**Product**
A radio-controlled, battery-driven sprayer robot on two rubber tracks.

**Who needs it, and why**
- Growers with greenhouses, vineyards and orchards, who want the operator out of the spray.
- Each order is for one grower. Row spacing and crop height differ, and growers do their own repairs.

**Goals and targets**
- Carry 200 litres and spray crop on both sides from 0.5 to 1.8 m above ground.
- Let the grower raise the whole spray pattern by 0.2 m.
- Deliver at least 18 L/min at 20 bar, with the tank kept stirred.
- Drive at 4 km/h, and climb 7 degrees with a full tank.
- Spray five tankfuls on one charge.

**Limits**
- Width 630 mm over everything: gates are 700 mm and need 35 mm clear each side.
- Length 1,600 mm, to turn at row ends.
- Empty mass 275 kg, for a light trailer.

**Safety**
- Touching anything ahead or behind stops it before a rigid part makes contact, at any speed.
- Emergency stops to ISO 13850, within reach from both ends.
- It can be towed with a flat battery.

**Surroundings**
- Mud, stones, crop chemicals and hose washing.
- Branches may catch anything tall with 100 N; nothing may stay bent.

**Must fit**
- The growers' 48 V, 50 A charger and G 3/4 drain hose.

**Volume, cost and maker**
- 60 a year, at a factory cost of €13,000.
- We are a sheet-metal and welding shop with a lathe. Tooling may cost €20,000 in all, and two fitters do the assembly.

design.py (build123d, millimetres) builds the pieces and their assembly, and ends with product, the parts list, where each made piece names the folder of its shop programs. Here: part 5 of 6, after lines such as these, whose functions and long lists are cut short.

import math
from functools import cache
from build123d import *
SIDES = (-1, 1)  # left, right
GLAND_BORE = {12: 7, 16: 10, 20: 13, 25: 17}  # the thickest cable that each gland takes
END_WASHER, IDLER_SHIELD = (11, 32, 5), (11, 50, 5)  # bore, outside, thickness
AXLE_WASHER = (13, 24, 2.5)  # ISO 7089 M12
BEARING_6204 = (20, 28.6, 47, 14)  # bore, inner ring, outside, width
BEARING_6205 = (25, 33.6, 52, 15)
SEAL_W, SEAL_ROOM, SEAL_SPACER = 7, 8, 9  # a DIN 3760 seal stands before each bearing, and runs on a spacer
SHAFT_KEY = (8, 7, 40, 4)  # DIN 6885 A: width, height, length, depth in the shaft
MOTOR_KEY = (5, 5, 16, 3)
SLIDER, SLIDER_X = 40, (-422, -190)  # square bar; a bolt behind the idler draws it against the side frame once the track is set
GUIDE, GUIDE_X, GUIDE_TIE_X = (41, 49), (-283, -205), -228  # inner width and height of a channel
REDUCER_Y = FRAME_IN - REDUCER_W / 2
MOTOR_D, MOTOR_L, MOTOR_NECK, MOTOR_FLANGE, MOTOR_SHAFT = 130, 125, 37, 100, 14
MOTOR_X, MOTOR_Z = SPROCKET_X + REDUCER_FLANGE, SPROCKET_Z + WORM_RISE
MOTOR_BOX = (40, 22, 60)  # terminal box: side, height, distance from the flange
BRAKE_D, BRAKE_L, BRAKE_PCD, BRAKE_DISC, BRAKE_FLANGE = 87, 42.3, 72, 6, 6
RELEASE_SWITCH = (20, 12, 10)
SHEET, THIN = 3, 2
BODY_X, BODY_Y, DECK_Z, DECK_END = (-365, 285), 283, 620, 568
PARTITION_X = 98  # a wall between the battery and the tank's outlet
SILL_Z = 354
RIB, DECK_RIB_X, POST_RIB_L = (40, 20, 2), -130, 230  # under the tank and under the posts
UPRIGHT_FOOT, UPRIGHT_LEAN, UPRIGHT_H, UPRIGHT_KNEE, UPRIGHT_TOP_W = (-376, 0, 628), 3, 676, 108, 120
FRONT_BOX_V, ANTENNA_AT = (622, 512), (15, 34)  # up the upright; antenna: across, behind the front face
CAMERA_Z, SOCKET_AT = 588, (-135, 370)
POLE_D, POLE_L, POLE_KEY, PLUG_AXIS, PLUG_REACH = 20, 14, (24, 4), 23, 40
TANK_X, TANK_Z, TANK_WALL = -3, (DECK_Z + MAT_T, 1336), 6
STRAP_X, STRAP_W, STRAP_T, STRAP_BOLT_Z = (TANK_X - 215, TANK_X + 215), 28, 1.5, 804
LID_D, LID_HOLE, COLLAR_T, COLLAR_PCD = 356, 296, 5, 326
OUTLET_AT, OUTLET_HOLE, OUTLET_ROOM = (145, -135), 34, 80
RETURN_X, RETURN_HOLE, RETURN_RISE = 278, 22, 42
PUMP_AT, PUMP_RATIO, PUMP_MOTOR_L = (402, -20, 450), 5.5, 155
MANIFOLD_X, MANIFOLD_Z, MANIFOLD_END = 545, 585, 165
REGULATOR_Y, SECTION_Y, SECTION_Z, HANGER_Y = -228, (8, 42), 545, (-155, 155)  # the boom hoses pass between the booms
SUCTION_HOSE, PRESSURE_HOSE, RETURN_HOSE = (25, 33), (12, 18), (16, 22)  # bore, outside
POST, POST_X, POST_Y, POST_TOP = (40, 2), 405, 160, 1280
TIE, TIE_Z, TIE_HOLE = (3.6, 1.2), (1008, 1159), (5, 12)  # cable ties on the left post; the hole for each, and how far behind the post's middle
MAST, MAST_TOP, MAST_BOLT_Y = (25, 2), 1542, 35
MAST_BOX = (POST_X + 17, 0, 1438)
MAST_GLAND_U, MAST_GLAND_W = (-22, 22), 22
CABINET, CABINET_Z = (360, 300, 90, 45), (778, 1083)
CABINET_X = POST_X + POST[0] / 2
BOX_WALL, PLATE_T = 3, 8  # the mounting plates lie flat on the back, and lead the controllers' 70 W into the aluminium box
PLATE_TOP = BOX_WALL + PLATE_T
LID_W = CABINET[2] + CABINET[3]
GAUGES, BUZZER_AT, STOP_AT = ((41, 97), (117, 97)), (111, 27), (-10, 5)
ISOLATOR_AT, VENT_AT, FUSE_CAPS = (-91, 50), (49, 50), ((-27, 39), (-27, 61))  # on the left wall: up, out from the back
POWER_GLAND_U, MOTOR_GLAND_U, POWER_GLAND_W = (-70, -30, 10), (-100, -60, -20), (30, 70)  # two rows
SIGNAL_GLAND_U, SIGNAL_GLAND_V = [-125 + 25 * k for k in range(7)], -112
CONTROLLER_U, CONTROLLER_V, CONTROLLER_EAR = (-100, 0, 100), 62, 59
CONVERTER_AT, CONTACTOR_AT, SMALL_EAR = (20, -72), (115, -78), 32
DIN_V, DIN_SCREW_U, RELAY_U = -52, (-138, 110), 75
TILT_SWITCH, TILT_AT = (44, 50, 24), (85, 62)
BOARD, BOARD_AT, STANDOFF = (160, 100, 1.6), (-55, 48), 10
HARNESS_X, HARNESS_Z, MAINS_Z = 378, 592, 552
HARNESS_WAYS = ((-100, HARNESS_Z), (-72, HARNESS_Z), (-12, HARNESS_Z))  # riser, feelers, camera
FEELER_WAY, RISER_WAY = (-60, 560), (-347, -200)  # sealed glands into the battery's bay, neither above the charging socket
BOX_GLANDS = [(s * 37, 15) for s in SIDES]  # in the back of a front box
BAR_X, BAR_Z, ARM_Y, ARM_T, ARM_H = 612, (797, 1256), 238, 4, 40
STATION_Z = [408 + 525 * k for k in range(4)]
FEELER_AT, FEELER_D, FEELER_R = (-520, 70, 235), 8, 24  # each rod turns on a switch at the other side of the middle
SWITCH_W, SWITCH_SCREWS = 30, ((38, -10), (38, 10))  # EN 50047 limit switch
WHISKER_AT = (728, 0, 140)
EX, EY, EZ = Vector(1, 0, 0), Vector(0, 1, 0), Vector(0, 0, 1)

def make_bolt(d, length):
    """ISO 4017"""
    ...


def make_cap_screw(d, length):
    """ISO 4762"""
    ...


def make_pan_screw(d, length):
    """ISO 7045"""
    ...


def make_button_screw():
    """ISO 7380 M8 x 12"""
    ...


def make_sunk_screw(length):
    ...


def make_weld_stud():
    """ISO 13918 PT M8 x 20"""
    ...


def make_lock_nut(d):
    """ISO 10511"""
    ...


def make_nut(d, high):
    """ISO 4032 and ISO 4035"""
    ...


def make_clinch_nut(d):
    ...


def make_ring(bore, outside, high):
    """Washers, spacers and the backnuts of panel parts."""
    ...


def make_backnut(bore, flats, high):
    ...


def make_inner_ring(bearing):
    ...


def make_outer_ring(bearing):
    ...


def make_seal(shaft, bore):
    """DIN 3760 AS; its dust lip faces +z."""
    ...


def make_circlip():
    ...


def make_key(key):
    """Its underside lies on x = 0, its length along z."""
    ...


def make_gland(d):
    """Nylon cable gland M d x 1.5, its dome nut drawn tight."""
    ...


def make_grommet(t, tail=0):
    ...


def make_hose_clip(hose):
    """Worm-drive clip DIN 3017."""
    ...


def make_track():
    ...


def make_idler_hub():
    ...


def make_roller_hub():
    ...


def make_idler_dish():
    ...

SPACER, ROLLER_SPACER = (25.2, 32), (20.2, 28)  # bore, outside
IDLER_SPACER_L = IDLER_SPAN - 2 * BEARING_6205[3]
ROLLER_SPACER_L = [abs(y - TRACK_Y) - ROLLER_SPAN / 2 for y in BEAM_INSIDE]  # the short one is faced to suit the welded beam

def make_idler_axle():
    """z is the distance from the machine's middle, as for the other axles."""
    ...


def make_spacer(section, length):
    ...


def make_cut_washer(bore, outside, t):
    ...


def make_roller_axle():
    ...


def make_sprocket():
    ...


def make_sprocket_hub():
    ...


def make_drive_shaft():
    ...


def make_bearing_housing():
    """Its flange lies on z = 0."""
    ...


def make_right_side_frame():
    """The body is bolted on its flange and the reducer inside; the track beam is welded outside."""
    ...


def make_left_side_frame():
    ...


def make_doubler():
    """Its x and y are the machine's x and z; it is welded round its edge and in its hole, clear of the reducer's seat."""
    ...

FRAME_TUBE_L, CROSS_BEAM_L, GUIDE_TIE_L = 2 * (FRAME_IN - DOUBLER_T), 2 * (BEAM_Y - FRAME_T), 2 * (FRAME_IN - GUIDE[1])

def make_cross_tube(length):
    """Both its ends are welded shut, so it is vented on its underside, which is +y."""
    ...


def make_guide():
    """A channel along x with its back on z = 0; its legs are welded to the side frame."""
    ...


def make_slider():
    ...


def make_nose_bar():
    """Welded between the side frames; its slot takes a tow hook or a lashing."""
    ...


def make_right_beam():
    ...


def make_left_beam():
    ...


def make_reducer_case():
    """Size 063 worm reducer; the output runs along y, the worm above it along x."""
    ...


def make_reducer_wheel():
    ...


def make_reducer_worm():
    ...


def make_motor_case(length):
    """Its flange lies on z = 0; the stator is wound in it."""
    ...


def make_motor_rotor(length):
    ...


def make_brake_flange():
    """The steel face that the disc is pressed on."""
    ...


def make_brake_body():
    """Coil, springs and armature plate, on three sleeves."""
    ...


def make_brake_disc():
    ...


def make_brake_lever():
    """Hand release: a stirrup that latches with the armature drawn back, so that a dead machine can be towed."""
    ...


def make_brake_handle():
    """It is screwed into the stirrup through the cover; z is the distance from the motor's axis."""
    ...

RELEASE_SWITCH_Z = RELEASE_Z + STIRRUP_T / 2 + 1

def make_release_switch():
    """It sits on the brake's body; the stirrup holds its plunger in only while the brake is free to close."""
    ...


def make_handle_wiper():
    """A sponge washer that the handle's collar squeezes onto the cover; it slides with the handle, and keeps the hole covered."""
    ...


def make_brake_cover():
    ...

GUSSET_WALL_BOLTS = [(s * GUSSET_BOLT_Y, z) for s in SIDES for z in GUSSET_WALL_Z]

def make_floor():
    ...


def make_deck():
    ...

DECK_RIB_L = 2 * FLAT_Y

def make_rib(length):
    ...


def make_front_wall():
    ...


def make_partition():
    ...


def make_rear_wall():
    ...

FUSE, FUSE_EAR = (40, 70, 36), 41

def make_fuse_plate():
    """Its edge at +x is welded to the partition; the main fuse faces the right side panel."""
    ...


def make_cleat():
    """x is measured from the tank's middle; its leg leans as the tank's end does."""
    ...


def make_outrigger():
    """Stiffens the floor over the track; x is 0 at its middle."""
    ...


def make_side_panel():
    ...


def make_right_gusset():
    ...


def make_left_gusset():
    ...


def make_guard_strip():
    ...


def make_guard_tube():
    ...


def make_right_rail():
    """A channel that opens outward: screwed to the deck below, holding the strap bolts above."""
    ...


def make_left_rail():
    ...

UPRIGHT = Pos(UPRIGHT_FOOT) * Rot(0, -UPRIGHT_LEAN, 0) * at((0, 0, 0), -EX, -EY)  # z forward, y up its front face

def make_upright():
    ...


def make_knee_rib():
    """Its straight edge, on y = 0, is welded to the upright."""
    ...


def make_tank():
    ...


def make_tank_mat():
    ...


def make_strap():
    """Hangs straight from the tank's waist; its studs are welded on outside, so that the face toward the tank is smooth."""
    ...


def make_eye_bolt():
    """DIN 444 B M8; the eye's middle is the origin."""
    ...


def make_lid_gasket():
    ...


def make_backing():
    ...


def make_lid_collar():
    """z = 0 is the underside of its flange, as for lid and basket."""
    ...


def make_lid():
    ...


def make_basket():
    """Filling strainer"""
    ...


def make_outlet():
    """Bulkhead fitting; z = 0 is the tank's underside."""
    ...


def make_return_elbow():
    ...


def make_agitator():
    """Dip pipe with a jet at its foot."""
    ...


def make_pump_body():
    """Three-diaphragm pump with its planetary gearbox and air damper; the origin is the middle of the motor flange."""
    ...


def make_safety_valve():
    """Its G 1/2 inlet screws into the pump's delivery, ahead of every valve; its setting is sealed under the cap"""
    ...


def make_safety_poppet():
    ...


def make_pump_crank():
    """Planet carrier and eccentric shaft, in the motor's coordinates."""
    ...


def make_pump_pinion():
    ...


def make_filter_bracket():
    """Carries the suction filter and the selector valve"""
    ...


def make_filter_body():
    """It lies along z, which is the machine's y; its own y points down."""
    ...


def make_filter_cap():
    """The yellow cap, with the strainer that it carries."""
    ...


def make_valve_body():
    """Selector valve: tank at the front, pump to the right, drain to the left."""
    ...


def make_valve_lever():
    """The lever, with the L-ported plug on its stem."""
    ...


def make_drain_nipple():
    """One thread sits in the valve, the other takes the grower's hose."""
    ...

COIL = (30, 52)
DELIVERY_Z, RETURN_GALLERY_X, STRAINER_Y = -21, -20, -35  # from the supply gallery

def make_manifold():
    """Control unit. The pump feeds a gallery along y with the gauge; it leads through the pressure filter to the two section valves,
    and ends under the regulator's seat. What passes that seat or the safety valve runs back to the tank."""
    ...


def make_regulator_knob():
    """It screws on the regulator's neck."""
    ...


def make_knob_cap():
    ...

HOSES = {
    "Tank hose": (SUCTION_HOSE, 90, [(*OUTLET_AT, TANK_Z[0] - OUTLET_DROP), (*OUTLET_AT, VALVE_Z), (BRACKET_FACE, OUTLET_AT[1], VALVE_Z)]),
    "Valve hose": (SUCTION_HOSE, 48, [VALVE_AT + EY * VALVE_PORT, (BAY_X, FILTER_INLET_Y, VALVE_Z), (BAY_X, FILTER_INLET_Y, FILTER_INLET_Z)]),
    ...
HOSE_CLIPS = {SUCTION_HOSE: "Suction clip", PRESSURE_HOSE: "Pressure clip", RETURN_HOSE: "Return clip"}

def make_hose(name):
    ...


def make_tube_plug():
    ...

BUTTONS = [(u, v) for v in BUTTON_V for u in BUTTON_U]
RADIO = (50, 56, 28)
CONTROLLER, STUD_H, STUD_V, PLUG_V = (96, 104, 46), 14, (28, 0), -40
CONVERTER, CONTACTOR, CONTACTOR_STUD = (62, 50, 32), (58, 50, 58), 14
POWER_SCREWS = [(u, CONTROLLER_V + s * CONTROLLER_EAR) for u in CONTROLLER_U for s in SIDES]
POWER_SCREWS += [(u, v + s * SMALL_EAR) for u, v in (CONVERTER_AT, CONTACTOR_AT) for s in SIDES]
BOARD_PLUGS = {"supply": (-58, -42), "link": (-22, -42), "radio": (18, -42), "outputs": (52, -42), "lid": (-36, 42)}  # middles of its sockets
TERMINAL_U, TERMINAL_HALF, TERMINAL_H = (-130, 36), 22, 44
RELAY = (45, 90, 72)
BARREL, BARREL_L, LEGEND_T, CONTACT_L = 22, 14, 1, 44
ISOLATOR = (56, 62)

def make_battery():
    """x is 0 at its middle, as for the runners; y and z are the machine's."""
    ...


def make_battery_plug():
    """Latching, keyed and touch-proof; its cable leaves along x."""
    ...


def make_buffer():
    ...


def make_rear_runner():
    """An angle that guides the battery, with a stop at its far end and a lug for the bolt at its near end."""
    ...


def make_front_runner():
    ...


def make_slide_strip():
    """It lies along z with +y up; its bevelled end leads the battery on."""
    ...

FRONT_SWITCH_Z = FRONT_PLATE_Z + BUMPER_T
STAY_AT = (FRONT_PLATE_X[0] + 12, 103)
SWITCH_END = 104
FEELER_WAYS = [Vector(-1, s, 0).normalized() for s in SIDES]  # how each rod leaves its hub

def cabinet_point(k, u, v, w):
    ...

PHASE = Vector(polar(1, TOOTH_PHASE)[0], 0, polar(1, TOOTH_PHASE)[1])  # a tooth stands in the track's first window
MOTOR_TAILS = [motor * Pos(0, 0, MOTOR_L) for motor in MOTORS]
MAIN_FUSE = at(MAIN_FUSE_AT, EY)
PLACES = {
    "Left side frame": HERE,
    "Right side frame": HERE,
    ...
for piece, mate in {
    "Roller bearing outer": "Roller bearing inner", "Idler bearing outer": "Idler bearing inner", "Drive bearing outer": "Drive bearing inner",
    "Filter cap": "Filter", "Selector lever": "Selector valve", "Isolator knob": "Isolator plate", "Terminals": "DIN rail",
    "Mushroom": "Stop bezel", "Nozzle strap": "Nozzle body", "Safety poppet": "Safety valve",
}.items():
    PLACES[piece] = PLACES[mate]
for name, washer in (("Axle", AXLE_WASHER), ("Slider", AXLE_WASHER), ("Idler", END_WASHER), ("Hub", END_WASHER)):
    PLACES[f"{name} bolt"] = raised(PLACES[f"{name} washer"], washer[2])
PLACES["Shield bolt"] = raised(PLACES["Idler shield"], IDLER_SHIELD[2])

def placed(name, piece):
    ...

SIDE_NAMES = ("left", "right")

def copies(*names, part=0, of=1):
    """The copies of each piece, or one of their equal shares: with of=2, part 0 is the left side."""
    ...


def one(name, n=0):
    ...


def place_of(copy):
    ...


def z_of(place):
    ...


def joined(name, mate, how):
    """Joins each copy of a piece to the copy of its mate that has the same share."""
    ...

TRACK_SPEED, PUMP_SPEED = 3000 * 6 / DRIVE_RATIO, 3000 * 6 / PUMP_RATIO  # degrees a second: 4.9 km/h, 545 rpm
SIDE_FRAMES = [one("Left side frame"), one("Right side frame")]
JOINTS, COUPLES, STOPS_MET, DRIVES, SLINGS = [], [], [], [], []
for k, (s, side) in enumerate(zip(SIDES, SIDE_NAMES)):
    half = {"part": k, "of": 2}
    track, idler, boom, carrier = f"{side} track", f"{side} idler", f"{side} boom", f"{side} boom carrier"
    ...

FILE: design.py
COUPLES.append({"follows": "pump motor", "drive": "pump", "ratio": PUMP_RATIO, "between": [one("Pump pinion"), one("Pump crank")], "unit": True})
DRIVES.append({"joint": "pump", "by": [one("Pump motor"), one("Pump rotor")], "rated": 30, "peak": 60, "speed": round(PUMP_SPEED), "brake": False})

# Welds are MIG fillets, made before coating
# Every bolt in a tapped hole is set with medium thread locker, and screws through the small boxes' backs with sealant
WELDS = (("Nose bar", "Left side frame"), ("Nose bar", "Right side frame"),
         *[("Cross beam", plate) for plate in ("Left side frame", "Right side frame", "Left beam", "Right beam")],
         ("Left beam", "Left side frame"), ("Right beam", "Right side frame"), ("Deck rib", "Deck"), ("Post rib", "Deck"),
         ("Idler dish", "Idler hub"), ("Front wall", "Floor"), ("Rear wall", "Floor"), ("Front wall", "Deck"), ("Rear wall", "Deck"), ("Outrigger", "Floor"),
         ("Guard strip", "Guard tube"), ("Post foot", "Post"), ("Post", "Cross member"), ("Mast foot", "Mast"), ("Arm", "Boom bar"),
         ("Post sleeve", "Post"), ("Mast sleeve", "Cross member"), ("Partition", "Floor"), ("Partition", "Deck"), ("Fuse plate", "Partition"),
         ("Cleat", "Deck"), ("Knee rib", "Upright"), ("Boom stop", "Boom"))
PRESSED = (("Roller bearing outer", "Roller hub"), ("Roller seal", "Roller hub"), ("Idler bearing outer", "Idler hub"), ("Idler seal", "Idler hub"),
           ("Drive bearing inner", "Drive shaft"), ("Drive seal", "Bearing housing"), ("Rail nut", "Deck"), ("Dome button", "Nozzle body"),
           ("Knob cap", "Regulator knob"), ("Guard plug", "Guard tube"), ("Bar plug", "Boom bar"), ("Post plug", "Post"),
           ("Outrigger nut", "Outrigger"), ("Body nut", "Floor"), ("Strut nut", "Floor"), ("Bracket nut", "Filter bracket"))
RUNNERS = [one("Front runner"), one("Rear runner")]
JOINS = [join for how, pairs in (("weld", WELDS), ("press", PRESSED)) for name, mate in pairs for join in joined(name, mate, how)]
JOINS += [[one(name, k), frame, "weld"] for k, frame in enumerate(SIDE_FRAMES) for name in ("Guide", "Doubler")]
JOINS += [[tube, plate, "weld"] for name, mate in (("Guide tie", "Guide"), ("Frame tube", "Doubler")) for tube in copies(name) for plate in copies(mate)]
JOINS += [[stud, one("Strap", n % 2), "weld"] for n, stud in enumerate(copies("Strap stud"))]  # by capacitor discharge
JOINS += [[nut, runner, "press"] for nut, runner in zip(copies("Battery nut"), RUNNERS)]
JOINS += joined("Power plate", "Power cabinet", "glue") + joined("Control plate", "Control cabinet", "glue")  # heat-conducting silicone, which seals the bolt holes too
JOINS += [[one("Panel nut", n), one("Deck" if place.position.Z > SILL_Z else "Floor"), "press"] for n, place in enumerate(PLACES["Panel nut"])]
JOINS += joined("Handle wiper", "Brake handle", "glue") + [[tie, one("Post"), "tie"] for tie in copies("Cable tie")]
JOINS += joined("Basket", "Lid collar", "rests") + joined("Mast clip", "Mast", "clamp") + joined("Terminals", "DIN rail", "snap") + joined("Safety relay", "DIN rail", "snap")
for size, clip in HOSE_CLIPS.items():
    ends = [name for name, hose in HOSES.items() if hose[0] == size for _ in range(2)]
    JOINS += [[one(clip, n), one(name), "clamp"] for n, name in enumerate(ends)]
HOSE_ENDS = {
    "Tank hose": ("Outlet", "Selector valve"), "Valve hose": ("Selector valve", "Filter"), "Filter hose": ("Filter", "Pump"), "Pump hose": ("Pump", "Control unit"),
    "Return hose": ("Return elbow", "Control unit"), "Left boom hose": ("Control unit",), "Right boom hose": ("Control unit",),
    "Relief hose": ("Safety valve", "Control unit"),
}
JOINS += [[one(hose), one(tail), "press"] for hose, tails in HOSE_ENDS.items() for tail in tails]


# ---------------------------------------------------------------- order of assembly


def put(names, way, travel):
    return [{"put": names, "from": list(way), "travel": travel}]


def lead(names, *moves):
    """Several straight moves, from the place outward."""
    return [{"put": names, "path": [list(move) for move in moves]}]


def seat(name, travel, part=0, of=1):
    """The copies of a piece, each along its own axis."""
    by_axis = {}
    for copy in copies(name, part=part, of=of):
        axis = z_of(place_of(copy))
        by_axis.setdefault(tuple(axis), []).append(copy)
    return [step for axis, names in by_axis.items() for step in put(names, axis, travel)]


def singly(name, travel, then):
    """One copy at a time: along its own axis, then on the way that then gives for its side."""
    return [step for copy, place in zip(copies(name), PLACES[name])
            for step in lead([copy], Vector(z_of(place)) * travel, *then(math.copysign(1, place.position.Y)))]


def bolt_up(bolt, nut, travel=30):
    return seat(bolt, travel) + seat(nut, 15)


def first(*names):
    return [{"put": list(names)}]


def group(name, steps, *moves):
    """Builds something aside, and brings it in."""
    return [{"group": name, "steps": steps}, *lead([f"@{name}"], *moves)]


def bearing(name, n, way, travel):
    return put([one(f"{name} bearing inner", n), one(f"{name} bearing outer", n)], way, travel)


def idler_wheel(n, out):
    """A hub with its two spun halves welded on."""
    return first(one("Idler hub", n)) + put([one("Idler dish", 2 * n)], -out, 110) + put([one("Idler dish", 2 * n + 1)], out, 110)


def final_drive(k):
    """The reducer hangs on the housing's pilot and bolts, and floats on the shaft."""
    out, half = SIDES[k] * EY, {"part": k, "of": 2}
    spindle = (first(one("Bearing housing", k)) + bearing("Drive", 2 * k, -out, 25) + put([one("Drive shaft", k)], out, 170)
               + put([one("Shaft circlip", k)], -out, 95) + bearing("Drive", 2 * k + 1, out, 75) + put([one("Drive seal", k)], out, 60)
               + put([one("Hub spacer", k)], out, 60) + put(copies("Shaft key", **half), PHASE, 12))
    return (lead(copies("Reducer case", "Reducer wheel", "Reducer worm", **half), -7 * out, 45 * EZ, 250 * EX)
            + group(f"{SIDE_NAMES[k]} spindle", spindle, 110 * out) + seat("Housing bolt", 35, **half))

def running_gear(k):
    side, out, half = SIDE_NAMES[k], SIDES[k] * EY, {"part": k, "of": 2}

    def mine(*names):
        return copies(*names, **half)

    def roller(n):
        return (first(one("Roller hub", n)) + bearing("Roller", 2 * n, -out, 30) + put([one("Roller axle", n)], out, 170)
                + bearing("Roller", 2 * n + 1, out, 40) + seat("Roller seal", 45, n, 4)
                + put([one("Long roller spacer", n)], -out, 40) + put([one("Short roller spacer", n)], out, 20))

    idler = (idler_wheel(k, out) + bearing("Idler", 2 * k, -out, 30) + put(mine("Idler spacer"), out, 100) + bearing("Idler", 2 * k + 1, out, 30)
             + seat("Idler seal", 10, **half))
    sprocket = first(one("Sprocket hub", k)) + put(mine("Sprocket"), out, 35) + seat("Sprocket bolt", 30, **half)
    motor = first(*mine("Drive motor", "Drive rotor")) + put(mine("Motor key", "Brake key"), EY, 10)
    return (
        seat("Tension screw", 85, **half) + [step for nut in mine("Thrust nut") for step in put([nut], EX, 75)]
        + lead(mine("Slider"), (GUIDE_X[1] + 5 - SLIDER_X[0]) * EX, -80 * EZ) + seat("Slider washer", 10, **half) + seat("Slider bolt", 30, **half)
        + put(mine("Idler axle"), out, 60) + seat("Idler washer", 10, **half) + seat("Idler bolt", 30, **half) + group(f"{side} idler", idler, 110 * out)
        + seat("Seal spacer", 15, **half) + seat("Idler shield", 10, **half) + seat("Shield bolt", 30, **half)
        + group(f"{side} sprocket", sprocket, 49 * out, 250 * EX) + seat("Hub washer", 10, **half) + seat("Hub bolt", 30, **half)
        # The sprocket's teeth run between the rear roller's flanges, so that roller is dropped to change a sprocket
        + [step for n in (2 * k, 2 * k + 1) for step in group(f"roller {n + 1}", roller(n), -130 * EZ)] + seat("Axle washer", 10, **half) + seat("Axle bolt", 30, **half)
        + group(f"{side} motor", motor, 60 * EX) + seat("Drive motor screw", 140, **half)
        + put(mine("Brake flange", "Brake disc", "Brake body", "Brake lever", "Release switch"), EX, 30) + seat("Brake screw", 55, **half)
        + put(mine("Brake cover"), EX, 70) + seat("Cover screw", 10, **half)
        + group(f"{side} brake handle", first(*mine("Brake handle")) + put(mine("Handle wiper"), -EZ, 30), 20 * EZ)
        + [{"put": mine("Track"), "in_place": "wound"}]  # the endless track is levered over the wheels with the idler drawn back
    )


def hose(name):
    # It is bent into place and pushed on its tails, and a clip is tightened at each end
    clip = HOSE_CLIPS[HOSES[name][0]]
    n = [other for other in HOSES if HOSES[other][0] == HOSES[name][0]].index(name)
    return [{"put": [one(name)], "in_place": "threaded"}, {"put": [one(clip, 2 * n), one(clip, 2 * n + 1)], "along": one(name)}]


def boom(k):
    out, half = SIDES[k] * EY, {"part": k, "of": 2}
    steps = (first(one("Boom", k)) + put([one("Boom stop", k)], -EZ, 200) + seat("Boom gasket", 10, **half)
             + put(copies("Boom cap", **half), EZ, 15) + put(copies("Boom elbow", **half), -EZ, 15))
    for n in range(k * len(STATION_Z), (k + 1) * len(STATION_Z)):
        steps += put([one("Nozzle body", n), one("Turret", n)], out, 20) + put([one("Nozzle strap", n)], -out, 20)
    for name in ("Nozzle screw", "Dome button", "Red cap", "Brown cap", "Yellow cap"):
        steps += seat(name, 20, **half)
    return group(f"{SIDE_NAMES[k]} boom", steps, 60 * EX)


FORWARD = Vector(z_of(UPRIGHT))


def with_nuts(plate):
    """Its clinch nuts are pressed in before anything else is fitted."""
    mine = [join[0] for join in JOINS if join[1:] == [plate, "press"]]
    return first(plate) + [step for copy in mine for step in put([copy], z_of(place_of(copy)), 10)]


def runner_steps(k):
    half = {"part": k, "of": 2}
    return (with_nuts(RUNNERS[k]) + put(copies("Battery buffer", **half), -EZ, 10) + seat("Buffer screw", 15, **half)
            + put([one("Slide strip", k)], EZ, 50) + seat("Strip screw", 15, **half))


def strap_steps(n):
    ends = (n, n + len(STRAP_X))
    return first(one("Strap", n)) + [step for name in ("Strap stud", "Eye bolt", "Strap nut") for s, k in zip(SIDES, ends) for step in put([one(name, k)], s * EY, 25)] + put(
        [one("Eye lock nut", k) for k in ends], -EZ, 35)


PUMP_STEPS = (
    first(*copies("Pump", "Pump crank", "Pump pinion"))
    + group("pump motor", first(*copies("Pump motor", "Pump rotor")) + put(copies("Pump key"), EX, 10), -35 * EY) + seat("Pump motor screw", 170)
    + put(copies("Safety valve", "Safety poppet"), EY, 15)
)
FILTER_STEPS = (
    with_nuts(one("Filter bracket")) + put(copies("Filter", "Filter cap"), EX, 40) + put(copies("Selector valve", "Selector lever"), EX, 40)
    + seat("Bracket screw", 20) + seat("Drain nipple", 15)
)
# The body is fitted out on the bench, where the bolts under its floor can be reached
BODY_STEPS = (
    with_nuts(one("Floor")) + [step for n, plate in enumerate(copies("Outrigger")) for step in group(f"outrigger {n + 1}", with_nuts(plate), -40 * EZ)]
    + put(copies("Front wall", "Partition", "Rear wall"), EZ, 40) + put(copies("Fuse plate"), -EX, 20)
    + group("deck", with_nuts(one("Deck")) + put(copies("Deck rib", "Post rib"), -EZ, 40) + put(copies("Cleat"), EZ, 20), 40 * EZ)
    + seat("Grommet", 10) + seat("Bay gland", 12) + lead([one("Bay gland nut")], -90 * EZ, 25 * EX, -130 * EY)
    + lead([one("Bay gland nut", 1)], 25 * EX, -35 * EZ, -270 * EY) + seat("Camera", 30) + lead(copies("Camera nut"), 25 * EX, -60 * EZ, -330 * EY)
    + seat("Charge socket", 30) + lead(copies("Socket nut"), 25 * EX, 40 * EZ, -200 * EY) + seat("Main fuse", 80) + seat("Fuse screw", 80)
    + [step for k in range(2) for step in group(f"runner {k + 1}", runner_steps(k), 35 * EZ, 600 * EY)] + seat("Buffer bolt", 15)
    + group("pump", PUMP_STEPS, 10 * EZ, 300 * EX) + lead(copies("Control unit"), -20 * EZ, 120 * EX) + seat("Hanger screw", 20)
    + put(copies("Regulator knob"), EZ, 45) + seat("Knob cap", 10) + put(copies("Filter hose"), -EY, 40) + put(copies("Suction clip")[4:], -EY, 100)
    + group("filter", FILTER_STEPS, -30 * EY, 200 * EX) + seat("Pump bolt", 20)
)
TANK_MIDDLE = Vector(TANK_X, 0, 0)
TANK_STEPS = (
    first(one("Tank")) + lead(copies("Outlet"), 70 * EZ, TANK_MIDDLE - Vector(OUTLET_AT), 720 * EZ) + seat("Outlet nut", 55) + seat("Return elbow", 30)
    + lead(copies("Agitator"), -20 * EZ, (TANK_X - RETURN_X) * EX, 700 * EZ) + seat("Lid gasket", 10) + seat("Lid collar", 35)
    + [step for copy, place in zip(copies("Collar backing"), PLACES["Collar backing"])
       for step in lead([copy], -30 * EZ, Plane(place).x_dir * (10 - COLLAR_PCD / 2), 80 * EZ)]
    + seat("Collar screw", 25)
)
POST_STEPS = (
    first(one("Cross member")) + seat("Mast sleeve", 45) + put([one("Post")], -EY, 20) + put([one("Post", 1)], EY, 20) + seat("Post sleeve", 45)
    + put(copies("Post foot"), -EZ, 10)
)
POWER_STEPS = (
    first(one("Power plate")) + put(copies("Motor controller", "Converter", "Contactor"), EX, 20)
    + put(copies("Unit screw")[: len(POWER_SCREWS)], EX, 15)
)
CONTROL_STEPS = (
    first(one("Control plate")) + put(copies("DIN rail", "Standoff", "Tilt switch"), EX, 20) + put(copies("Unit screw")[len(POWER_SCREWS):], EX, 15)
    + put(copies("Terminals", "Safety relay"), EX, 20) + put(copies("Control board"), EX, 20) + seat("Board screw", 15)
)
CONTROL_LID_STEPS = (
    first(one("Control lid")) + seat("Legend plate", 10) + seat("Stop disc", 10)
    + put(copies("Button bezel", "Red button", "Green button", "White button"), EX, 25) + seat("Button contacts", 60)
    + put([one("Stop bezel"), one("Mushroom")], EX, 25) + seat("Stop contacts", 60, 0, 2) + seat("Gauge", 50) + seat("Gauge nut", 50)
    + seat("Buzzer", 35) + seat("Buzzer nut", 35)
)
# The power lid comes off the finished machine with the booms left as they are set: it tips back about its lower edge until it leans on the lower bar,
# and is drawn up over that bar and out between the booms
LID_TIP = 13
POWER_LID_STEPS = [{
    "put": copies("Power lid"), "turn": {"at": list(cabinet_point(0, 0, -CABINET[1] / 2, LID_W)), "axis": list(EY), "angle": LID_TIP},
    "path": [list(EZ.rotate(Axis.Y, LID_TIP) * 335), list(120 * EX)],
}]
STOP_LID_STEPS = first(one("Stop lid")) + put([one("Stop bezel", 1), one("Mushroom", 1)], FORWARD, 25) + seat("Stop contacts", 30, 1, 2)
GUSSET_NUT_STEPS = [  # those on the rear wall come through the open sides, over the floor's lip
    step for copy, (y, _) in zip(copies("Gusset nut"), GUSSET_WALL_BOLTS) for step in lead([copy], -18 * EX, 20 * EZ, math.copysign(50, y) * EY)
] + put(copies("Gusset nut")[len(GUSSET_WALL_BOLTS):], -EZ, 15)
UPRIGHT_STEPS = (
    first(one("Upright")) + put(copies("Knee rib"), -FORWARD, 30) + seat("Antenna", 20) + seat("Antenna nut", 15) + seat("Front box", 20)
    + bolt_up("Box gland", "Box gland nut", 15)
    + seat("Receiver", 50) + bolt_up("Front box screw", "Front box nut", 55)
    + group("stop lid", STOP_LID_STEPS, 45 * FORWARD) + put([one("Box lid")], FORWARD, 20) + put(copies("Box lid screw")[:8], FORWARD, 30)
)
MAST_STEPS = (
    first(one("Mast")) + put(copies("Mast foot"), -EZ, 10) + put(copies("Mast clip"), EZ, 160)
    + put(copies("Light base", "Red lamp", "Light ring", "Amber lamp", "Light cap"), EZ, 40)
    + seat("Light screw", 25) + seat("Mast box", 20) + put(copies("Signal gland")[-2:], -EZ, 15) + put(copies("Signal gland nut")[-2:], EZ, 10)
    + seat("Video sender", 50) + seat("Mast box screw", 45) + put([one("Box lid", 1)], EX, 20) + put(copies("Box lid screw")[8:], EX, 30)
)


def welded_between(bar, ends, n=0):
    return first(one(bar, n)) + put([one(ends, 2 * n)], -EY, 15) + put([one(ends, 2 * n + 1)], EY, 15)


ORDER = (
    first(SIDE_FRAMES[0]) + put([one("Guide"), one("Doubler")], EY, 60) + put(copies("Frame tube", "Guide tie", "Nose bar"), EY, 60)
    + group("right frame", first(SIDE_FRAMES[1]) + put([one("Guide", 1), one("Doubler", 1)], -EY, 60), 60 * EY)
    + put(copies("Cross beam"), -EZ, 60) + put(copies("Left beam"), -EY, 180) + put(copies("Right beam"), EY, 180)
    + final_drive(0) + final_drive(1) + group("body", BODY_STEPS, 60 * EZ) + seat("Body bolt", 25)
    + put(copies("Left strut", "Right strut"), EX, 80) + seat("Strut bolt", 15)
    + put(copies("Front bracket"), -EX, 110) + seat("Bumper bolt", 22, 0, 2) + seat("Bumper nut", 15, 0, 2) + running_gear(0) + running_gear(1)
    + put(copies("Rear bumper"), EX, 260) + seat("Bumper bolt", 22, 1, 2) + seat("Bumper nut", 15, 1, 2)
    + put(copies("Feeler switch", "Feeler hub"), EZ, 50) + put(copies("Switch bracket"), -EZ, 60) + bolt_up("Switch bracket bolt", "Switch bracket nut")
    + put(copies("Whisker switch", "Whisker"), -EZ, 20) + bolt_up("Switch screw", "Switch nut", 45)
    + put(copies("Left feeler"), FEELER_WAYS[0], 26) + put(copies("Right feeler"), FEELER_WAYS[1], 26) + seat("Feeler screw", 15)
    + put(copies("Battery"), EY, 580) + seat("Battery bolt", 20) + singly("Battery plug", 16, lambda s: [200 * EY])
    + put(copies("Left gusset"), -EY, 60) + put(copies("Right gusset"), EY, 60) + seat("Gusset bolt", 22) + GUSSET_NUT_STEPS
    + group("guard", welded_between("Guard tube", "Guard strip"), 340 * EX) + seat("Guard bolt", 25) + singly("Guard nut", 15, lambda s: [-25 * EZ])
    + put(copies("Left rail", "Right rail"), EZ, 20) + seat("Rail screw", 15)
    + group("upright", UPRIGHT_STEPS, 60 * FORWARD) + bolt_up("Upright bolt", "Upright nut", 20)
    + put(copies("Tank mat"), EZ, 130) + group("tank", TANK_STEPS, 130 * EZ, 40 * EX, 800 * EZ)
    + [step for n in range(len(STRAP_X)) for step in group(f"strap {n + 1}", strap_steps(n), 640 * EZ)]
    + seat("Eye nut", 30) + seat("Basket", 210) + seat("Lid", 30)
    + group("posts", POST_STEPS, 20 * EZ) + seat("Foot bolt", 22) + singly("Foot nut", 55, lambda s: [280 * EX])
    + seat("Mast grommet", 55) + group("mast", MAST_STEPS, 20 * EZ) + bolt_up("Mast bolt", "Mast nut", 60)
    + group("power cabinet", first(one("Power cabinet")) + bolt_up("Power gland", "Power gland nut", 12) + bolt_up("Motor gland", "Motor gland nut", 12),
            25 * EZ, 200 * EX)
    + group("control cabinet", first(one("Control cabinet")) + put(copies("Signal gland")[:-2], -EX, 12) + put(copies("Signal gland nut")[:-2], EX, 12), 80 * EX)
    + group("power plate", POWER_STEPS, 100 * EX) + group("control plate", CONTROL_STEPS, 100 * EX) + bolt_up("Cabinet bolt", "Cabinet nut", 65)
    + put(copies("Isolator plate", "Isolator knob"), -EY, 20) + seat("Isolator body", 14) + seat("Vent", 15) + seat("Vent nut", 9)
    + seat("Fuse holder", 35) + seat("Fuse holder nut", 30)
    + group("control lid", CONTROL_LID_STEPS, 40 * EX) + seat("Cabinet lid screw", 60, 1, 2)
    + put(copies("Arm bracket", part=0, of=2), -EY, 30) + put(copies("Arm bracket", part=1, of=2), EY, 30) + seat("Post bolt", 60)
    + singly("Post nut", 14, lambda s: [-30 * EX])
    + [step for n in range(len(BAR_Z)) for step in group(f"boom frame {n + 1}", welded_between("Boom bar", "Arm", n), 200 * EX)]
    + bolt_up("Arm bolt", "Arm nut", 18) + put(copies("Clamp half")[::2], EX, 20) + put(copies("Clamp half")[1::2], -EX, 12) + seat("Clamp cover", 8)
    + seat("Clamp disc", 10) + seat("Clamp bolt", 48) + boom(0) + boom(1) + seat("Saddle", 30) + seat("Saddle bolt", 15)
    + [step for name in HOSES if name != "Filter hose" for step in hose(name)]
    + [{"put": copies("Cable tie"), "in_place": "tied"}] + POWER_LID_STEPS + seat("Cabinet lid screw", 60, 0, 2)
    + put([one("Side panel")], -EY, 20) + put([one("Side panel", 1)], EY, 20) + seat("Panel screw", 15) + seat("Outrigger bolt", 15)
    + seat("Guard plug", 15) + seat("Bar plug", 15) + seat("Post plug", 15)
)


# ---------------------------------------------------------------- cables


def cable(d, *corners, finish="black rubber"):
    """Runs straight from corner to corner, and round each at three diameters or more."""
    corners = [Vector(corner) for corner in corners]
    ways = [(b - a).normalized() for a, b in zip(corners, corners[1:])]
    through = [(corners[0], ways[0])]
    for corner, before, after in zip(corners[1:], ways, ways[1:]):
        back = 3.1 * d * math.tan(math.radians(before.get_angle(after)) / 2)
        through += [(corner - before * back, before), (corner + after * back, after)]
    through.append((corners[-1], ways[-1]))
    return {"d": d, "finish": finish, "through": [["frame", [round(c, 2) for c in p], [round(c, 4) for c in way]] for p, way in through]}


def in_power(*points):
    return [cabinet_point(0, *p) for p in points]


def in_control(*points):
    return [cabinet_point(1, *p) for p in points]


def on_upright(*points):
    return [(UPRIGHT * Pos(p)).position for p in points]


RED = "#b4142d plastic"
FRONT_W, BACK_W = POWER_GLAND_W
MAINS_D, MOTOR_CABLE_D, LINK_D = GLAND_BORE[20], GLAND_BORE[25], 9
PLUS_U, MINUS_U, LINK_U = POWER_GLAND_U
PLUS_END, MINUS_END, CHARGE_END = ((plug * Pos(PLUG_REACH, 0, PLUG_AXIS)).position for plug in PLACES["Battery plug"])
FUSE_OUT, FUSE_IN = ((MAIN_FUSE * Pos(0, s * FUSE[1] / 2, FUSE[2] / 2)).position for s in SIDES)
MAINS_X = CABINET_X + FRONT_W
STUD_W, CROSSING_W, TERMINAL_W = PLATE_TOP + CONTROLLER[2] + STUD_H, 52, 38
PLUS_V, MINUS_V = (CONTROLLER_V + v for v in STUD_V)
SOCKET_V, COMMAND_V, COMMAND_W = CONTROLLER_V - CONTROLLER[1] / 2, CONTROLLER_V + PLUG_V, PLATE_TOP + CONTROLLER[2] + 12
SMALL_HALF = CONVERTER[1] / 2
CONTACT_W = LID_W - BOX_WALL - CONTACT_L
COIL_W = PLATE_TOP + CONTACTOR[2] + 10
LUG_W, COIL_LUG_W = STUD_W + MAINS_D / 2, COIL_W + MAINS_D / 2  # the heavy cables lie flat on their studs, so that the lid passes over them
ISOLATOR_U = BOX_WALL + ISOLATOR[1] - CABINET[0] / 2
BOARD_W, SOCKET_H = PLATE_TOP + STANDOFF + BOARD[2], 8
BOX_X, BOX_Z = MOTOR_X + MOTOR_BOX[2], MOTOR_Z + MOTOR_D / 2 + MOTOR_BOX[1]  # top of a drive motor's terminal box
PUMP_BOX_Z, DROP_X = PUMP_AT[2] + (MOTOR_D + MOTOR_BOX[1]) / 2, CABINET_X + BACK_W
VIDEO_U, RISER_U, FEELER_U, CONTROL_LINK_U, WHISKER_U, VALVE_U, LIGHT_U = SIGNAL_GLAND_U
SWITCH_X, SWITCH_Z = FEELER_AT[0] + SWITCH_END, FRONT_SWITCH_Z + SWITCH_W / 2
RELEASE_LEAD = (BRAKE_D + RELEASE_SWITCH[1]) / 2, RELEASE_SWITCH_Z + RELEASE_SWITCH[2] / 2
COIL_X = MANIFOLD_X - COIL[1]
COIL_Z = MANIFOLD_Z + DELIVERY_Z
MAST_GLAND_X, SENDER_Z = MAST_BOX[0] + MAST_GLAND_W, MAST_BOX[2] - RADIO[1] / 2


def from_terminals(u, x=HARNESS_X):
    """From the row of terminals out through a gland in the control cabinet's back."""
    return in_control((u, DIN_V - TERMINAL_HALF, TERMINAL_W), (u, SIGNAL_GLAND_V, TERMINAL_W), (u, SIGNAL_GLAND_V, x - CABINET_X))


def mains(*corners, finish=RED):
    return cable(MAINS_D, *corners, finish=finish)


def motor_cable(k, *way):
    """From controller k down through its gland."""
    u, gland = CONTROLLER_U[k], MOTOR_GLAND_U[k]
    sideways = [(u, SOCKET_V - 30, BACK_W), (gland, -112, BACK_W)] if u != gland else []
    return cable(MOTOR_CABLE_D, *in_power((u, SOCKET_V, BACK_W), *sideways), *way)


def into_box(k, n, w):
    """From w behind the upright through gland n of a front box, to the stop's contacts or the receiver."""
    u, v = BOX_GLANDS[n][0], FRONT_BOX_V[k] + BOX_GLANDS[n][1]
    corner, end = ((30, 10), (16, RADIO[0] / 2))[k]
    return on_upright((u, v, w), (u, v, corner), (math.copysign(end, u), v, 30))


def board_plug(name, du=0, w=BOARD_W + SOCKET_H):
    return BOARD_AT[0] + BOARD_PLUGS[name][0] + du, BOARD_AT[1] + BOARD_PLUGS[name][1], w


def terminal_wire(u, place, w):
    """From the row of terminals to a part in the lid."""
    return cable(3, *in_control((u, DIN_V + 13, PLATE_TOP + TERMINAL_H), (u, DIN_V + 13, 77), (*place, 77), (*place, w)))


def lid_wire(du, place, w):
    """From the board to a part in the lid."""
    return cable(3, *in_control(board_plug("lid", du), board_plug("lid", du, 50), (*place, 72), (*place, w)))


# Rails
#   48 V, 250 A: battery -> main fuse, beside it -> isolator -> contactor -> three controllers (50 A each, 100 A peak), and back, on 50 mm2.
#     All three motors at their peak take 230 A.
#   48 V, 50 A: charging socket -> the battery's fused charge port. It is dead until the charger's pilot closes, and the pilot locks the battery's output.
#   24 V, 6 A: isolator -> first panel fuse -> converter -> link cable -> terminals, safety relay and control board.
#   24 V, 2.2 A, switched by the safety relay's two outputs: link cable -> contactor's coil, the controllers' safe torque off inputs, and both brakes.
#   48 V, sensing: isolator -> second panel fuse -> link cable -> terminals -> battery gauge.
#   5 V, 0.3 A: the control board's regulator.
# Loads and inputs
#   Pump motor (43 A, 86 A peak) and Hall sensors: controller 1, hybrid cable with 3 x 10 mm2.
#   Left and right drive motor (24 A, 72 A peak) and Hall sensors: controllers 2 and 3, one such cable each. A pair in it takes the switched 24 V
#     through the controller's brake contact to the brake (0.8 A). The controllers take their commands from the board over RS-485, in the link cable.
#   Two stop buttons, two feelers, whisker and the receiver's stop: each has two closed contacts, one in each channel of the safety relay. When one opens,
#     the relay itself takes the torque off the motors, opens the contactor and lets the brakes close. A white button resets it, if the contactor's
#     mirror contact has closed. The override is held on the transmitter: it mutes only the end that has tripped, and frees only the way off, at creep speed.
#   Brake release switches: two pairs in each motor's cable, then the link cable, to both channels of the safety relay. While a handle is latched, nothing
#     drives, and no override mutes that.
#   Tilt switch: one cable to the safety relay, with its 24 V. From 6 degrees in any direction the relay's signal output sounds the stack light, by way of
#     the terminals; at 8 both channels open, and the override frees only creep speed.
#   Receiver: riser cable, by way of the stop's box, to the board's radio input and the relay; coax to the antenna.
#   Camera: coax with supply to the video sender, which the terminals feed.
#   Section valves, stack light and buzzer: the board's outputs. Push buttons: its inputs. Hour meter: its lid terminals.
# Speeds: the controllers allow 4.9 km/h ahead and 1.5 km/h back, from which even a dead stop down 8 degrees lifts the full machine's nose by only 4.
#   Near people it creeps at 0.2 m/s and stops in 17 mm; a tripped feeler gives 20 mm more in the middle, and 50 mm before a track.
CABLES = [
    mains(PLUS_END, PLUS_END - EZ * 50, (FUSE_IN.X, FUSE_IN.Y, PLUS_END.Z - 50), FUSE_IN),
    mains(FUSE_OUT, (FUSE_OUT.X, FUSE_OUT.Y, MAINS_Z), (PARTITION_X - 48, PLUS_U, MAINS_Z), (MAINS_X, PLUS_U, MAINS_Z),
          *in_power((PLUS_U, ISOLATOR_AT[0], FRONT_W), (ISOLATOR_U, ISOLATOR_AT[0], FRONT_W))),
    mains(MINUS_END, (MINUS_END.X, MINUS_U, MINUS_END.Z), (150, MINUS_U, MINUS_END.Z), (230, MINUS_U, MAINS_Z), (MAINS_X, MINUS_U, MAINS_Z),
          *in_power((MINUS_U, -110, FRONT_W), (-37, -58, FRONT_W), (-37, -4, LUG_W), (-37, 38, LUG_W), (CONTROLLER_U[0], MINUS_V, LUG_W)), finish="black rubber"),
    mains(*in_power(*[(u, CONTACTOR_AT[1], w) for u, w in ((ISOLATOR_U, CROSSING_W), (42, CROSSING_W), (82, COIL_LUG_W), (CONTACTOR_AT[0] - CONTACTOR_STUD, COIL_LUG_W))])),
    mains(*in_power((CONTACTOR_AT[0] + CONTACTOR_STUD, CONTACTOR_AT[1], COIL_LUG_W), (156, -10, COIL_LUG_W), (156, 55, LUG_W), (CONTROLLER_U[2], PLUS_V, LUG_W))),
    *[mains(*in_power((a + 7, v, STUD_W - 7), (b - 7, v, STUD_W - 7)), finish=finish)
      for a, b in zip(CONTROLLER_U, CONTROLLER_U[1:]) for v, finish in ((PLUS_V, RED), (MINUS_V, "black rubber"))],
    motor_cable(0, (DROP_X, MOTOR_GLAND_U[0], PUMP_BOX_Z), (PUMP_AT[0] + MOTOR_BOX[0] / 2, PUMP_AT[1] - MOTOR_BOX[2] - 8, PUMP_BOX_Z)),
    motor_cable(1, (DROP_X, MOTOR_GLAND_U[1], 440), (BOX_X, -REDUCER_Y, 380), (BOX_X, -REDUCER_Y, BOX_Z)),
    motor_cable(2, (DROP_X, MOTOR_GLAND_U[2], 440), (BOX_X, -12, 390), (BOX_X, -12, BOX_Z - 10), (BOX_X, REDUCER_Y - MOTOR_BOX[0] / 2, BOX_Z - 10)),
    *[cable(3, *[(tail * Pos(0, -r, z)).position for r, z in ((56, 0), (56, 30), (BRAKE_D / 2, 30))]) for tail in MOTOR_TAILS],
    *[cable(3, *[(tail * Pos(u, RELEASE_LEAD[0], z)).position for u, z in ((24, 0), (24, RELEASE_LEAD[1]), (RELEASE_SWITCH[0] / 2, RELEASE_LEAD[1]))])
      for tail in MOTOR_TAILS],
    cable(14, (BODY_X[0] + 15.5, SOCKET_AT[0], SOCKET_AT[1] + 15), (BODY_X[0] + 15.5, SOCKET_AT[0], CHARGE_END.Z), CHARGE_END - EY * 100, CHARGE_END),
    # 24 V supply
    *[cable(3, *in_power((-160, ISOLATOR_AT[0] + ISOLATOR[0] / 2, w), (-160, v - 6, w)), finish=RED) for v, w in FUSE_CAPS],
    cable(3, *in_power((-150, *FUSE_CAPS[1]), (-130, *FUSE_CAPS[1]), (-116, -10, 28), (0, -10, 28), (0, CONVERTER_AT[1] + SMALL_HALF, 28)), finish=RED),
    cable(3, *in_power((8, CONVERTER_AT[1] + SMALL_HALF, 30), (8, -10, 30), (-22, -4, 90), (0, MINUS_V, 90), (0, MINUS_V, STUD_W))),
    cable(3, *in_power((-150, *FUSE_CAPS[0]), (-134, *FUSE_CAPS[0]), (-118, -14, 21), (-5, -14, 21), (-5, CONVERTER_AT[1] + SMALL_HALF, 21)), finish=RED),
    cable(4, *in_power((CONVERTER_AT[0] + CONVERTER[0] / 2, -80, 28), (CONTACTOR_AT[0] - CONTACTOR[0] / 2, -80, 28))),
    cable(4, *in_power((42, CONVERTER_AT[1] + SMALL_HALF, 30), (42, -12, 30), (38, -5, 92), (33, COMMAND_V, 92), (33, COMMAND_V, COMMAND_W))),
    *[cable(4, *in_power((a + 37, COMMAND_V, COMMAND_W), (a + 37, COMMAND_V, 96), (b + 29, COMMAND_V, 96), (b + 29, COMMAND_V, COMMAND_W)))
      for a, b in zip(CONTROLLER_U, CONTROLLER_U[1:])],
    cable(LINK_D, *from_terminals(CONTROL_LINK_U), (HARNESS_X, CONTROL_LINK_U, 572), (MAINS_X, LINK_U, 572), *in_power((LINK_U, CONVERTER_AT[1] - SMALL_HALF, FRONT_W))),
    # Inside the control cabinet
    *[cable(4, *in_control((u, DIN_V + TERMINAL_HALF, 46), (u, v, 46), (u, v, w))) for name in ("supply", "link", "radio", "outputs") for u, v, w in [board_plug(name)]],
    cable(4, *in_control((TERMINAL_U[1], DIN_V, 44), (RELAY_U - RELAY[0] / 2, DIN_V, 44))),
    cable(5, *in_control(*[(TILT_AT[0] - 14, v, PLATE_TOP + 16) for v in (TILT_AT[1] - TILT_SWITCH[1] / 2, DIN_V + RELAY[1] / 2)])),
    cable(4, *in_control((RELAY_U, DIN_V + 15, PLATE_TOP + RELAY[2]), (RELAY_U, DIN_V + 15, 105), (STOP_AT[0] + 10, STOP_AT[1], 105))),
    *[lid_wire(3.81 * (n - 4), place, LID_W - deep) for n, (place, deep) in enumerate(
        [*[(p, BOX_WALL + CONTACT_L) for p in BUTTONS], (GAUGES[1], 45), (BUZZER_AT, 28)])],
    terminal_wire(30, GAUGES[0], LID_W - 45),
    terminal_wire(BUTTONS[4][0] + 6, (BUTTONS[4][0] + 6, BUTTONS[4][1]), CONTACT_W),
    # To the front
    cable(6.5, *from_terminals(RISER_U), (HARNESS_X, *HARNESS_WAYS[0]), (-200, *HARNESS_WAYS[0]), (-305, -171, HARNESS_Z), (*RISER_WAY, HARNESS_Z - 8),
          (*RISER_WAY, DECK_Z + 30), (-367, -192, 695), *on_upright((135, 320, -9), (75, 520, -12), (BOX_GLANDS[1][0], 580, -39)), *into_box(0, 1, -39)),
    cable(6, *into_box(0, 0, -38)[::-1], *into_box(1, 0, -38)),
    cable(3, *into_box(1, 1, -29)[::-1], *on_upright(*[(-ANTENNA_AT[0], UPRIGHT_H - below, -ANTENNA_AT[1]) for below in (60, 12)])),
    cable(7, *from_terminals(FEELER_U), (HARNESS_X, FEELER_U, HARNESS_Z), (310, *HARNESS_WAYS[1]), (-305, *HARNESS_WAYS[1]), (-338, *FEELER_WAY),
          (-400, *FEELER_WAY), (-460, -55, 475), (-492, -50, 390), (-470, -45, 325), (-392, -FEELER_AT[1] - 4, 290), (-392, -FEELER_AT[1] - 4, SWITCH_Z),
          (SWITCH_X, -FEELER_AT[1] - 4, SWITCH_Z)),
    cable(6, (SWITCH_X, 4 - FEELER_AT[1], SWITCH_Z), (-395, 4 - FEELER_AT[1], SWITCH_Z), (-395, FEELER_AT[1], SWITCH_Z), (SWITCH_X, FEELER_AT[1], SWITCH_Z)),
    cable(5, (BODY_X[0], STAY_AT[1], 596), (-405, STAY_AT[1], 596), (STAY_AT[0], STAY_AT[1], 330), (*STAY_AT, FRONT_SWITCH_Z), finish="light grey plastic"),  # a stay cord, knotted at both ends
    # To the mast
    cable(5, (MAST_GLAND_X, MAST_GLAND_U[1], SENDER_Z), (MAST_GLAND_X, MAST_GLAND_U[1], 1300), (370, 20, 1262), (370, HARNESS_WAYS[2][0], 1120),
          (HARNESS_X, HARNESS_WAYS[2][0], 900), (HARNESS_X, *HARNESS_WAYS[2]), (-300, *HARNESS_WAYS[2]), (-330, 0, CAMERA_Z), (BODY_X[0] + 12, 0, CAMERA_Z)),
    cable(6, *from_terminals(VIDEO_U), (HARNESS_X, VIDEO_U, TIE_Z[1] + 15), (372, -45, 1265), (MAST_GLAND_X, MAST_GLAND_U[0], 1300), (MAST_GLAND_X, MAST_GLAND_U[0], SENDER_Z)),
    cable(6, *from_terminals(LIGHT_U), (HARNESS_X, LIGHT_U, 1090), (POST_X, 0, 1165), (POST_X, 0, MAST_TOP)),
    # To the pump bay
    cable(6, *from_terminals(VALVE_U), (HARNESS_X, VALVE_U, 605), (430, SECTION_Y[1] + 6, 605), (460, SECTION_Y[1] + 6, COIL_Z), (COIL_X, SECTION_Y[1] + 6, COIL_Z)),
    cable(4, (COIL_X, SECTION_Y[1] - 6, COIL_Z), (COIL_X - 18, SECTION_Y[1] - 6, COIL_Z), (COIL_X - 18, SECTION_Y[0], COIL_Z), (COIL_X, SECTION_Y[0], COIL_Z)),
    cable(5, *from_terminals(WHISKER_U), (HARNESS_X, WHISKER_U, 590), (420, 26, 575), (484, 26, 500), (484, 26, 350), (484, 0, 305), (484, 0, 165), (530, 0, WHISKER_AT[2]),
          (WHISKER_AT[0] - SWITCH_END, 0, WHISKER_AT[2])),
]


if __name__ == "__main__":
    assembly = Compound(children=[
        *placed("Left side frame", make_left_side_frame()),  # Left side frame
        *placed("Right side frame", make_right_side_frame()),  # Right side frame
        *placed("Doubler", make_doubler()),  # Doubler
        *placed("Frame tube", make_cross_tube(FRAME_TUBE_L)),  # Frame tube
        *placed("Cross beam", make_cross_tube(CROSS_BEAM_L)),  # Cross beam
        *placed("Guide", make_guide()),  # Guide
        *placed("Guide tie", make_cross_tube(GUIDE_TIE_L)),  # Guide tie
        *placed("Nose bar", make_nose_bar()),  # Nose bar
        *placed("Slider", make_slider()),  # Slider
        *placed("Slider washer", make_ring(*AXLE_WASHER)),  # Slider washer
        *placed("Slider bolt", make_bolt(12, 25)),  # Slider bolt
        *placed("Tension screw", make_bolt(16, 80)),  # Tension screw
        *placed("Thrust nut", make_nut(16, 8)),  # Thrust nut
        *placed("Left beam", make_left_beam()),  # Left beam
        *placed("Right beam", make_right_beam()),  # Right beam
        *placed("Roller hub", make_roller_hub()),  # Roller hub
        *placed("Roller axle", make_roller_axle()),  # Roller axle
        *placed("Roller bearing inner", make_inner_ring(BEARING_6204)),  # Roller bearing inner
        *placed("Roller bearing outer", make_outer_ring(BEARING_6204)),  # Roller bearing outer
        *placed("Roller seal", make_seal(ROLLER_SPACER[1], BEARING_6204[2])),  # Roller seal
        *placed("Long roller spacer", make_spacer(ROLLER_SPACER, ROLLER_SPACER_L[0])),  # Long roller spacer

        *placed("Short roller spacer", make_spacer(ROLLER_SPACER, ROLLER_SPACER_L[1])),  # Short roller spacer
        *placed("Axle washer", make_ring(*AXLE_WASHER)),  # Axle washer
        *placed("Axle bolt", make_bolt(12, 25)),  # Axle bolt
        *placed("Idler hub", make_idler_hub()),  # Idler hub
        *placed("Idler dish", make_idler_dish()),  # Idler dish
        *placed("Idler axle", make_idler_axle()),  # Idler axle
        *placed("Idler spacer", make_spacer(SPACER, IDLER_SPACER_L)),  # Idler spacer
        *placed("Idler bearing inner", make_inner_ring(BEARING_6205)),  # Idler bearing inner
        *placed("Idler bearing outer", make_outer_ring(BEARING_6205)),  # Idler bearing outer
        *placed("Idler seal", make_seal(SPACER[1], BEARING_6205[2])),  # Idler seal
        *placed("Seal spacer", make_spacer(SPACER, SEAL_SPACER)),  # Seal spacer
        *placed("Idler shield", make_cut_washer(*IDLER_SHIELD)),  # Idler shield
        *placed("Shield bolt", make_bolt(10, 25)),  # Shield bolt
        *placed("Idler washer", make_cut_washer(*END_WASHER)),  # Idler washer
        *placed("Idler bolt", make_bolt(10, 25)),  # Idler bolt
        *placed("Reducer case", make_reducer_case()),  # Reducer case
        *placed("Reducer wheel", make_reducer_wheel()),  # Reducer wheel
        *placed("Reducer worm", make_reducer_worm()),  # Reducer worm
        *placed("Drive motor", make_motor_case(MOTOR_L)),  # Drive motor
        *placed("Drive rotor", make_motor_rotor(MOTOR_L)),  # Drive rotor
        *placed("Motor key", make_key(MOTOR_KEY)),  # Motor key
        *placed("Brake key", make_key(MOTOR_KEY)),  # Brake key
        *placed("Drive motor screw", make_cap_screw(6, 120)),  # Drive motor screw
        *placed("Brake disc", make_brake_disc()),  # Brake disc
        *placed("Brake body", make_brake_body()),  # Brake body
        *placed("Brake flange", make_brake_flange()),  # Brake flange
        *placed("Brake lever", make_brake_lever()),  # Brake lever
        *placed("Brake handle", make_brake_handle()),  # Brake handle
        *placed("Release switch", make_release_switch()),  # Release switch
        *placed("Handle wiper", make_handle_wiper()),  # Handle wiper
        *placed("Brake screw", make_cap_screw(4, 50)),  # Brake screw
        *placed("Brake cover", make_brake_cover()),  # Brake cover
        *placed("Cover screw", make_pan_screw(4, 8)),  # Cover screw
        *placed("Bearing housing", make_bearing_housing()),  # Bearing housing
        *placed("Housing bolt", make_bolt(8, 30)),  # Housing bolt
        *placed("Drive shaft", make_drive_shaft()),  # Drive shaft
        *placed("Drive bearing inner", make_inner_ring(BEARING_6205)),  # Drive bearing inner
        *placed("Drive bearing outer", make_outer_ring(BEARING_6205)),  # Drive bearing outer
        *placed("Drive seal", make_seal(SPACER[1], BEARING_6205[2])),  # Drive seal
        *placed("Shaft key", make_key(SHAFT_KEY)),  # Shaft key
        *placed("Shaft circlip", make_circlip()),  # Shaft circlip
        *placed("Hub spacer", make_spacer(SPACER, SEAL_SPACER)),  # Hub spacer
        *placed("Sprocket hub", make_sprocket_hub()),  # Sprocket hub
        *placed("Sprocket", make_sprocket()),  # Sprocket
        *placed("Sprocket bolt", make_bolt(8, 25)),  # Sprocket bolt
        *placed("Hub washer", make_cut_washer(*END_WASHER)),  # Hub washer
        *placed("Hub bolt", make_bolt(10, 25)),  # Hub bolt
        *placed("Track", make_track()),  # Track
        *placed("Floor", make_floor()),  # Floor
        *placed("Deck", make_deck()),  # Deck
        *placed("Front wall", make_front_wall()),  # Front wall
        *placed("Partition", make_partition()),  # Partition
        *placed("Fuse plate", make_fuse_plate()),  # Fuse plate
        *placed("Cleat", make_cleat()),  # Cleat
        *placed("Rear wall", make_rear_wall()),  # Rear wall
        *placed("Outrigger", make_outrigger()),  # Outrigger
        *placed("Outrigger nut", make_clinch_nut(8)),  # Outrigger nut
        *placed("Deck rib", make_rib(DECK_RIB_L)),  # Deck rib
        *placed("Post rib", make_rib(POST_RIB_L)),  # Post rib
        *placed("Panel nut", make_clinch_nut(6)),  # Panel nut
        *placed("Rail nut", make_clinch_nut(6)),  # Rail nut
        *placed("Body bolt", make_bolt(10, 20)),  # Body bolt
        *placed("Body nut", make_clinch_nut(10)),  # Body nut
        *placed("Side panel", make_side_panel()),  # Side panel
        *placed("Panel screw", make_bolt(6, 12)),  # Panel screw
        *placed("Outrigger bolt", make_bolt(8, 12)),  # Outrigger bolt
        *placed("Grommet", make_grommet(THIN)),  # Grommet
        *placed("Bay gland", make_gland(16)),  # Bay gland
        *placed("Bay gland nut", make_backnut(16, 20, 5)),  # Bay gland nut
        *placed("Left gusset", make_left_gusset()),  # Left gusset
        *placed("Right gusset", make_right_gusset()),  # Right gusset
        *placed("Gusset bolt", make_bolt(8, 20)),  # Gusset bolt
        *placed("Gusset nut", make_lock_nut(8)),  # Gusset nut
        *placed("Guard strip", make_guard_strip()),  # Guard strip
        *placed("Guard tube", make_guard_tube()),  # Guard tube
        *placed("Guard plug", make_tube_plug()),  # Guard plug
        *placed("Guard bolt", make_bolt(8, 20)),  # Guard bolt
        *placed("Guard nut", make_lock_nut(8)),  # Guard nut
        *placed("Left rail", make_left_rail()),  # Left rail
        *placed("Right rail", make_right_rail()),  # Right rail
        *placed("Rail screw", make_bolt(6, 12)),  # Rail screw
        *placed("Upright", make_upright()),  # Upright
        *placed("Knee rib", make_knee_rib()),  # Knee rib
        *placed("Upright bolt", make_bolt(8, 16)),  # Upright bolt
        *placed("Upright nut", make_lock_nut(8)),  # Upright nut
        *placed("Battery", make_battery()),  # Battery
        *placed("Battery plug", make_battery_plug()),  # Battery plug
        *placed("Battery buffer", make_buffer()),  # Battery buffer
        *placed("Front runner", make_front_runner()),  # Front runner
        *placed("Rear runner", make_rear_runner()),  # Rear runner
        *placed("Buffer screw", make_button_screw()),  # Buffer screw
        *placed("Buffer bolt", make_bolt(8, 12)),  # Buffer bolt
        *placed("Slide strip", make_slide_strip()),  # Slide strip
        *placed("Strip screw", make_sunk_screw(10)),  # Strip screw
        *placed("Battery bolt", make_bolt(8, 16)),  # Battery bolt
        *placed("Battery nut", make_clinch_nut(8)),  # Battery nut
        *placed("Pump", make_pump_body()),  # Pump
        *placed("Pump crank", make_pump_crank()),  # Pump crank
        *placed("Pump pinion", make_pump_pinion()),  # Pump pinion
        *placed("Pump motor", make_motor_case(PUMP_MOTOR_L)),  # Pump motor
        *placed("Pump rotor", make_motor_rotor(PUMP_MOTOR_L)),  # Pump rotor
        *placed("Pump key", make_key(MOTOR_KEY)),  # Pump key
        *placed("Pump motor screw", make_cap_screw(6, 150)),  # Pump motor screw
        *placed("Safety valve", make_safety_valve()),  # Safety valve
        *placed("Safety poppet", make_safety_poppet()),  # Safety poppet
        *placed("Pump bolt", make_bolt(8, 16)),  # Pump bolt
        *placed("Bracket nut", make_clinch_nut(8)),  # Bracket nut
        *placed("Filter bracket", make_filter_bracket()),  # Filter bracket
        *placed("Filter", make_filter_body()),  # Filter
        *placed("Filter cap", make_filter_cap()),  # Filter cap
        *placed("Selector valve", make_valve_body()),  # Selector valve
        *placed("Selector lever", make_valve_lever()),  # Selector lever
        *placed("Drain nipple", make_drain_nipple()),  # Drain nipple
        *placed("Bracket screw", make_bolt(6, 16)),  # Bracket screw
        *placed("Control unit", make_manifold()),  # Control unit
        *placed("Regulator knob", make_regulator_knob()),  # Regulator knob
        *placed("Knob cap", make_knob_cap()),  # Knob cap
        *placed("Hanger screw", make_bolt(6, 16)),  # Hanger screw
        *placed("Tank hose", make_hose("Tank hose")),  # Tank hose
        *placed("Valve hose", make_hose("Valve hose")),  # Valve hose
        *placed("Filter hose", make_hose("Filter hose")),  # Filter hose
        *placed("Pump hose", make_hose("Pump hose")),  # Pump hose
        *placed("Return hose", make_hose("Return hose")),  # Return hose
        *placed("Left boom hose", make_hose("Left boom hose")),  # Left boom hose
        *placed("Right boom hose", make_hose("Right boom hose")),  # Right boom hose
        *placed("Relief hose", make_hose("Relief hose")),  # Relief hose
        *placed("Suction clip", make_hose_clip(SUCTION_HOSE)),  # Suction clip
        *placed("Pressure clip", make_hose_clip(PRESSURE_HOSE)),  # Pressure clip
        *placed("Return clip", make_hose_clip(RETURN_HOSE)),  # Return clip
        *placed("Tank mat", make_tank_mat()),  # Tank mat
        *placed("Tank", make_tank()),  # Tank
        *placed("Outlet", make_outlet()),  # Outlet
        *placed("Outlet nut", make_backnut(OUTLET_HOLE - 1, 46, 12)),  # Outlet nut
        *placed("Return elbow", make_return_elbow()),  # Return elbow
        *placed("Agitator", make_agitator()),  # Agitator
        *placed("Lid collar", make_lid_collar()),  # Lid collar
        *placed("Lid gasket", make_lid_gasket()),  # Lid gasket
        *placed("Collar screw", make_pan_screw(4, 20)),  # Collar screw
        *placed("Collar backing", make_backing()),  # Collar backing
        *placed("Basket", make_basket()),  # Basket
        *placed("Lid", make_lid()),  # Lid
        *placed("Strap", make_strap()),  # Strap
        *placed("Eye bolt", make_eye_bolt()),  # Eye bolt
        *placed("Strap stud", make_weld_stud()),  # Strap stud
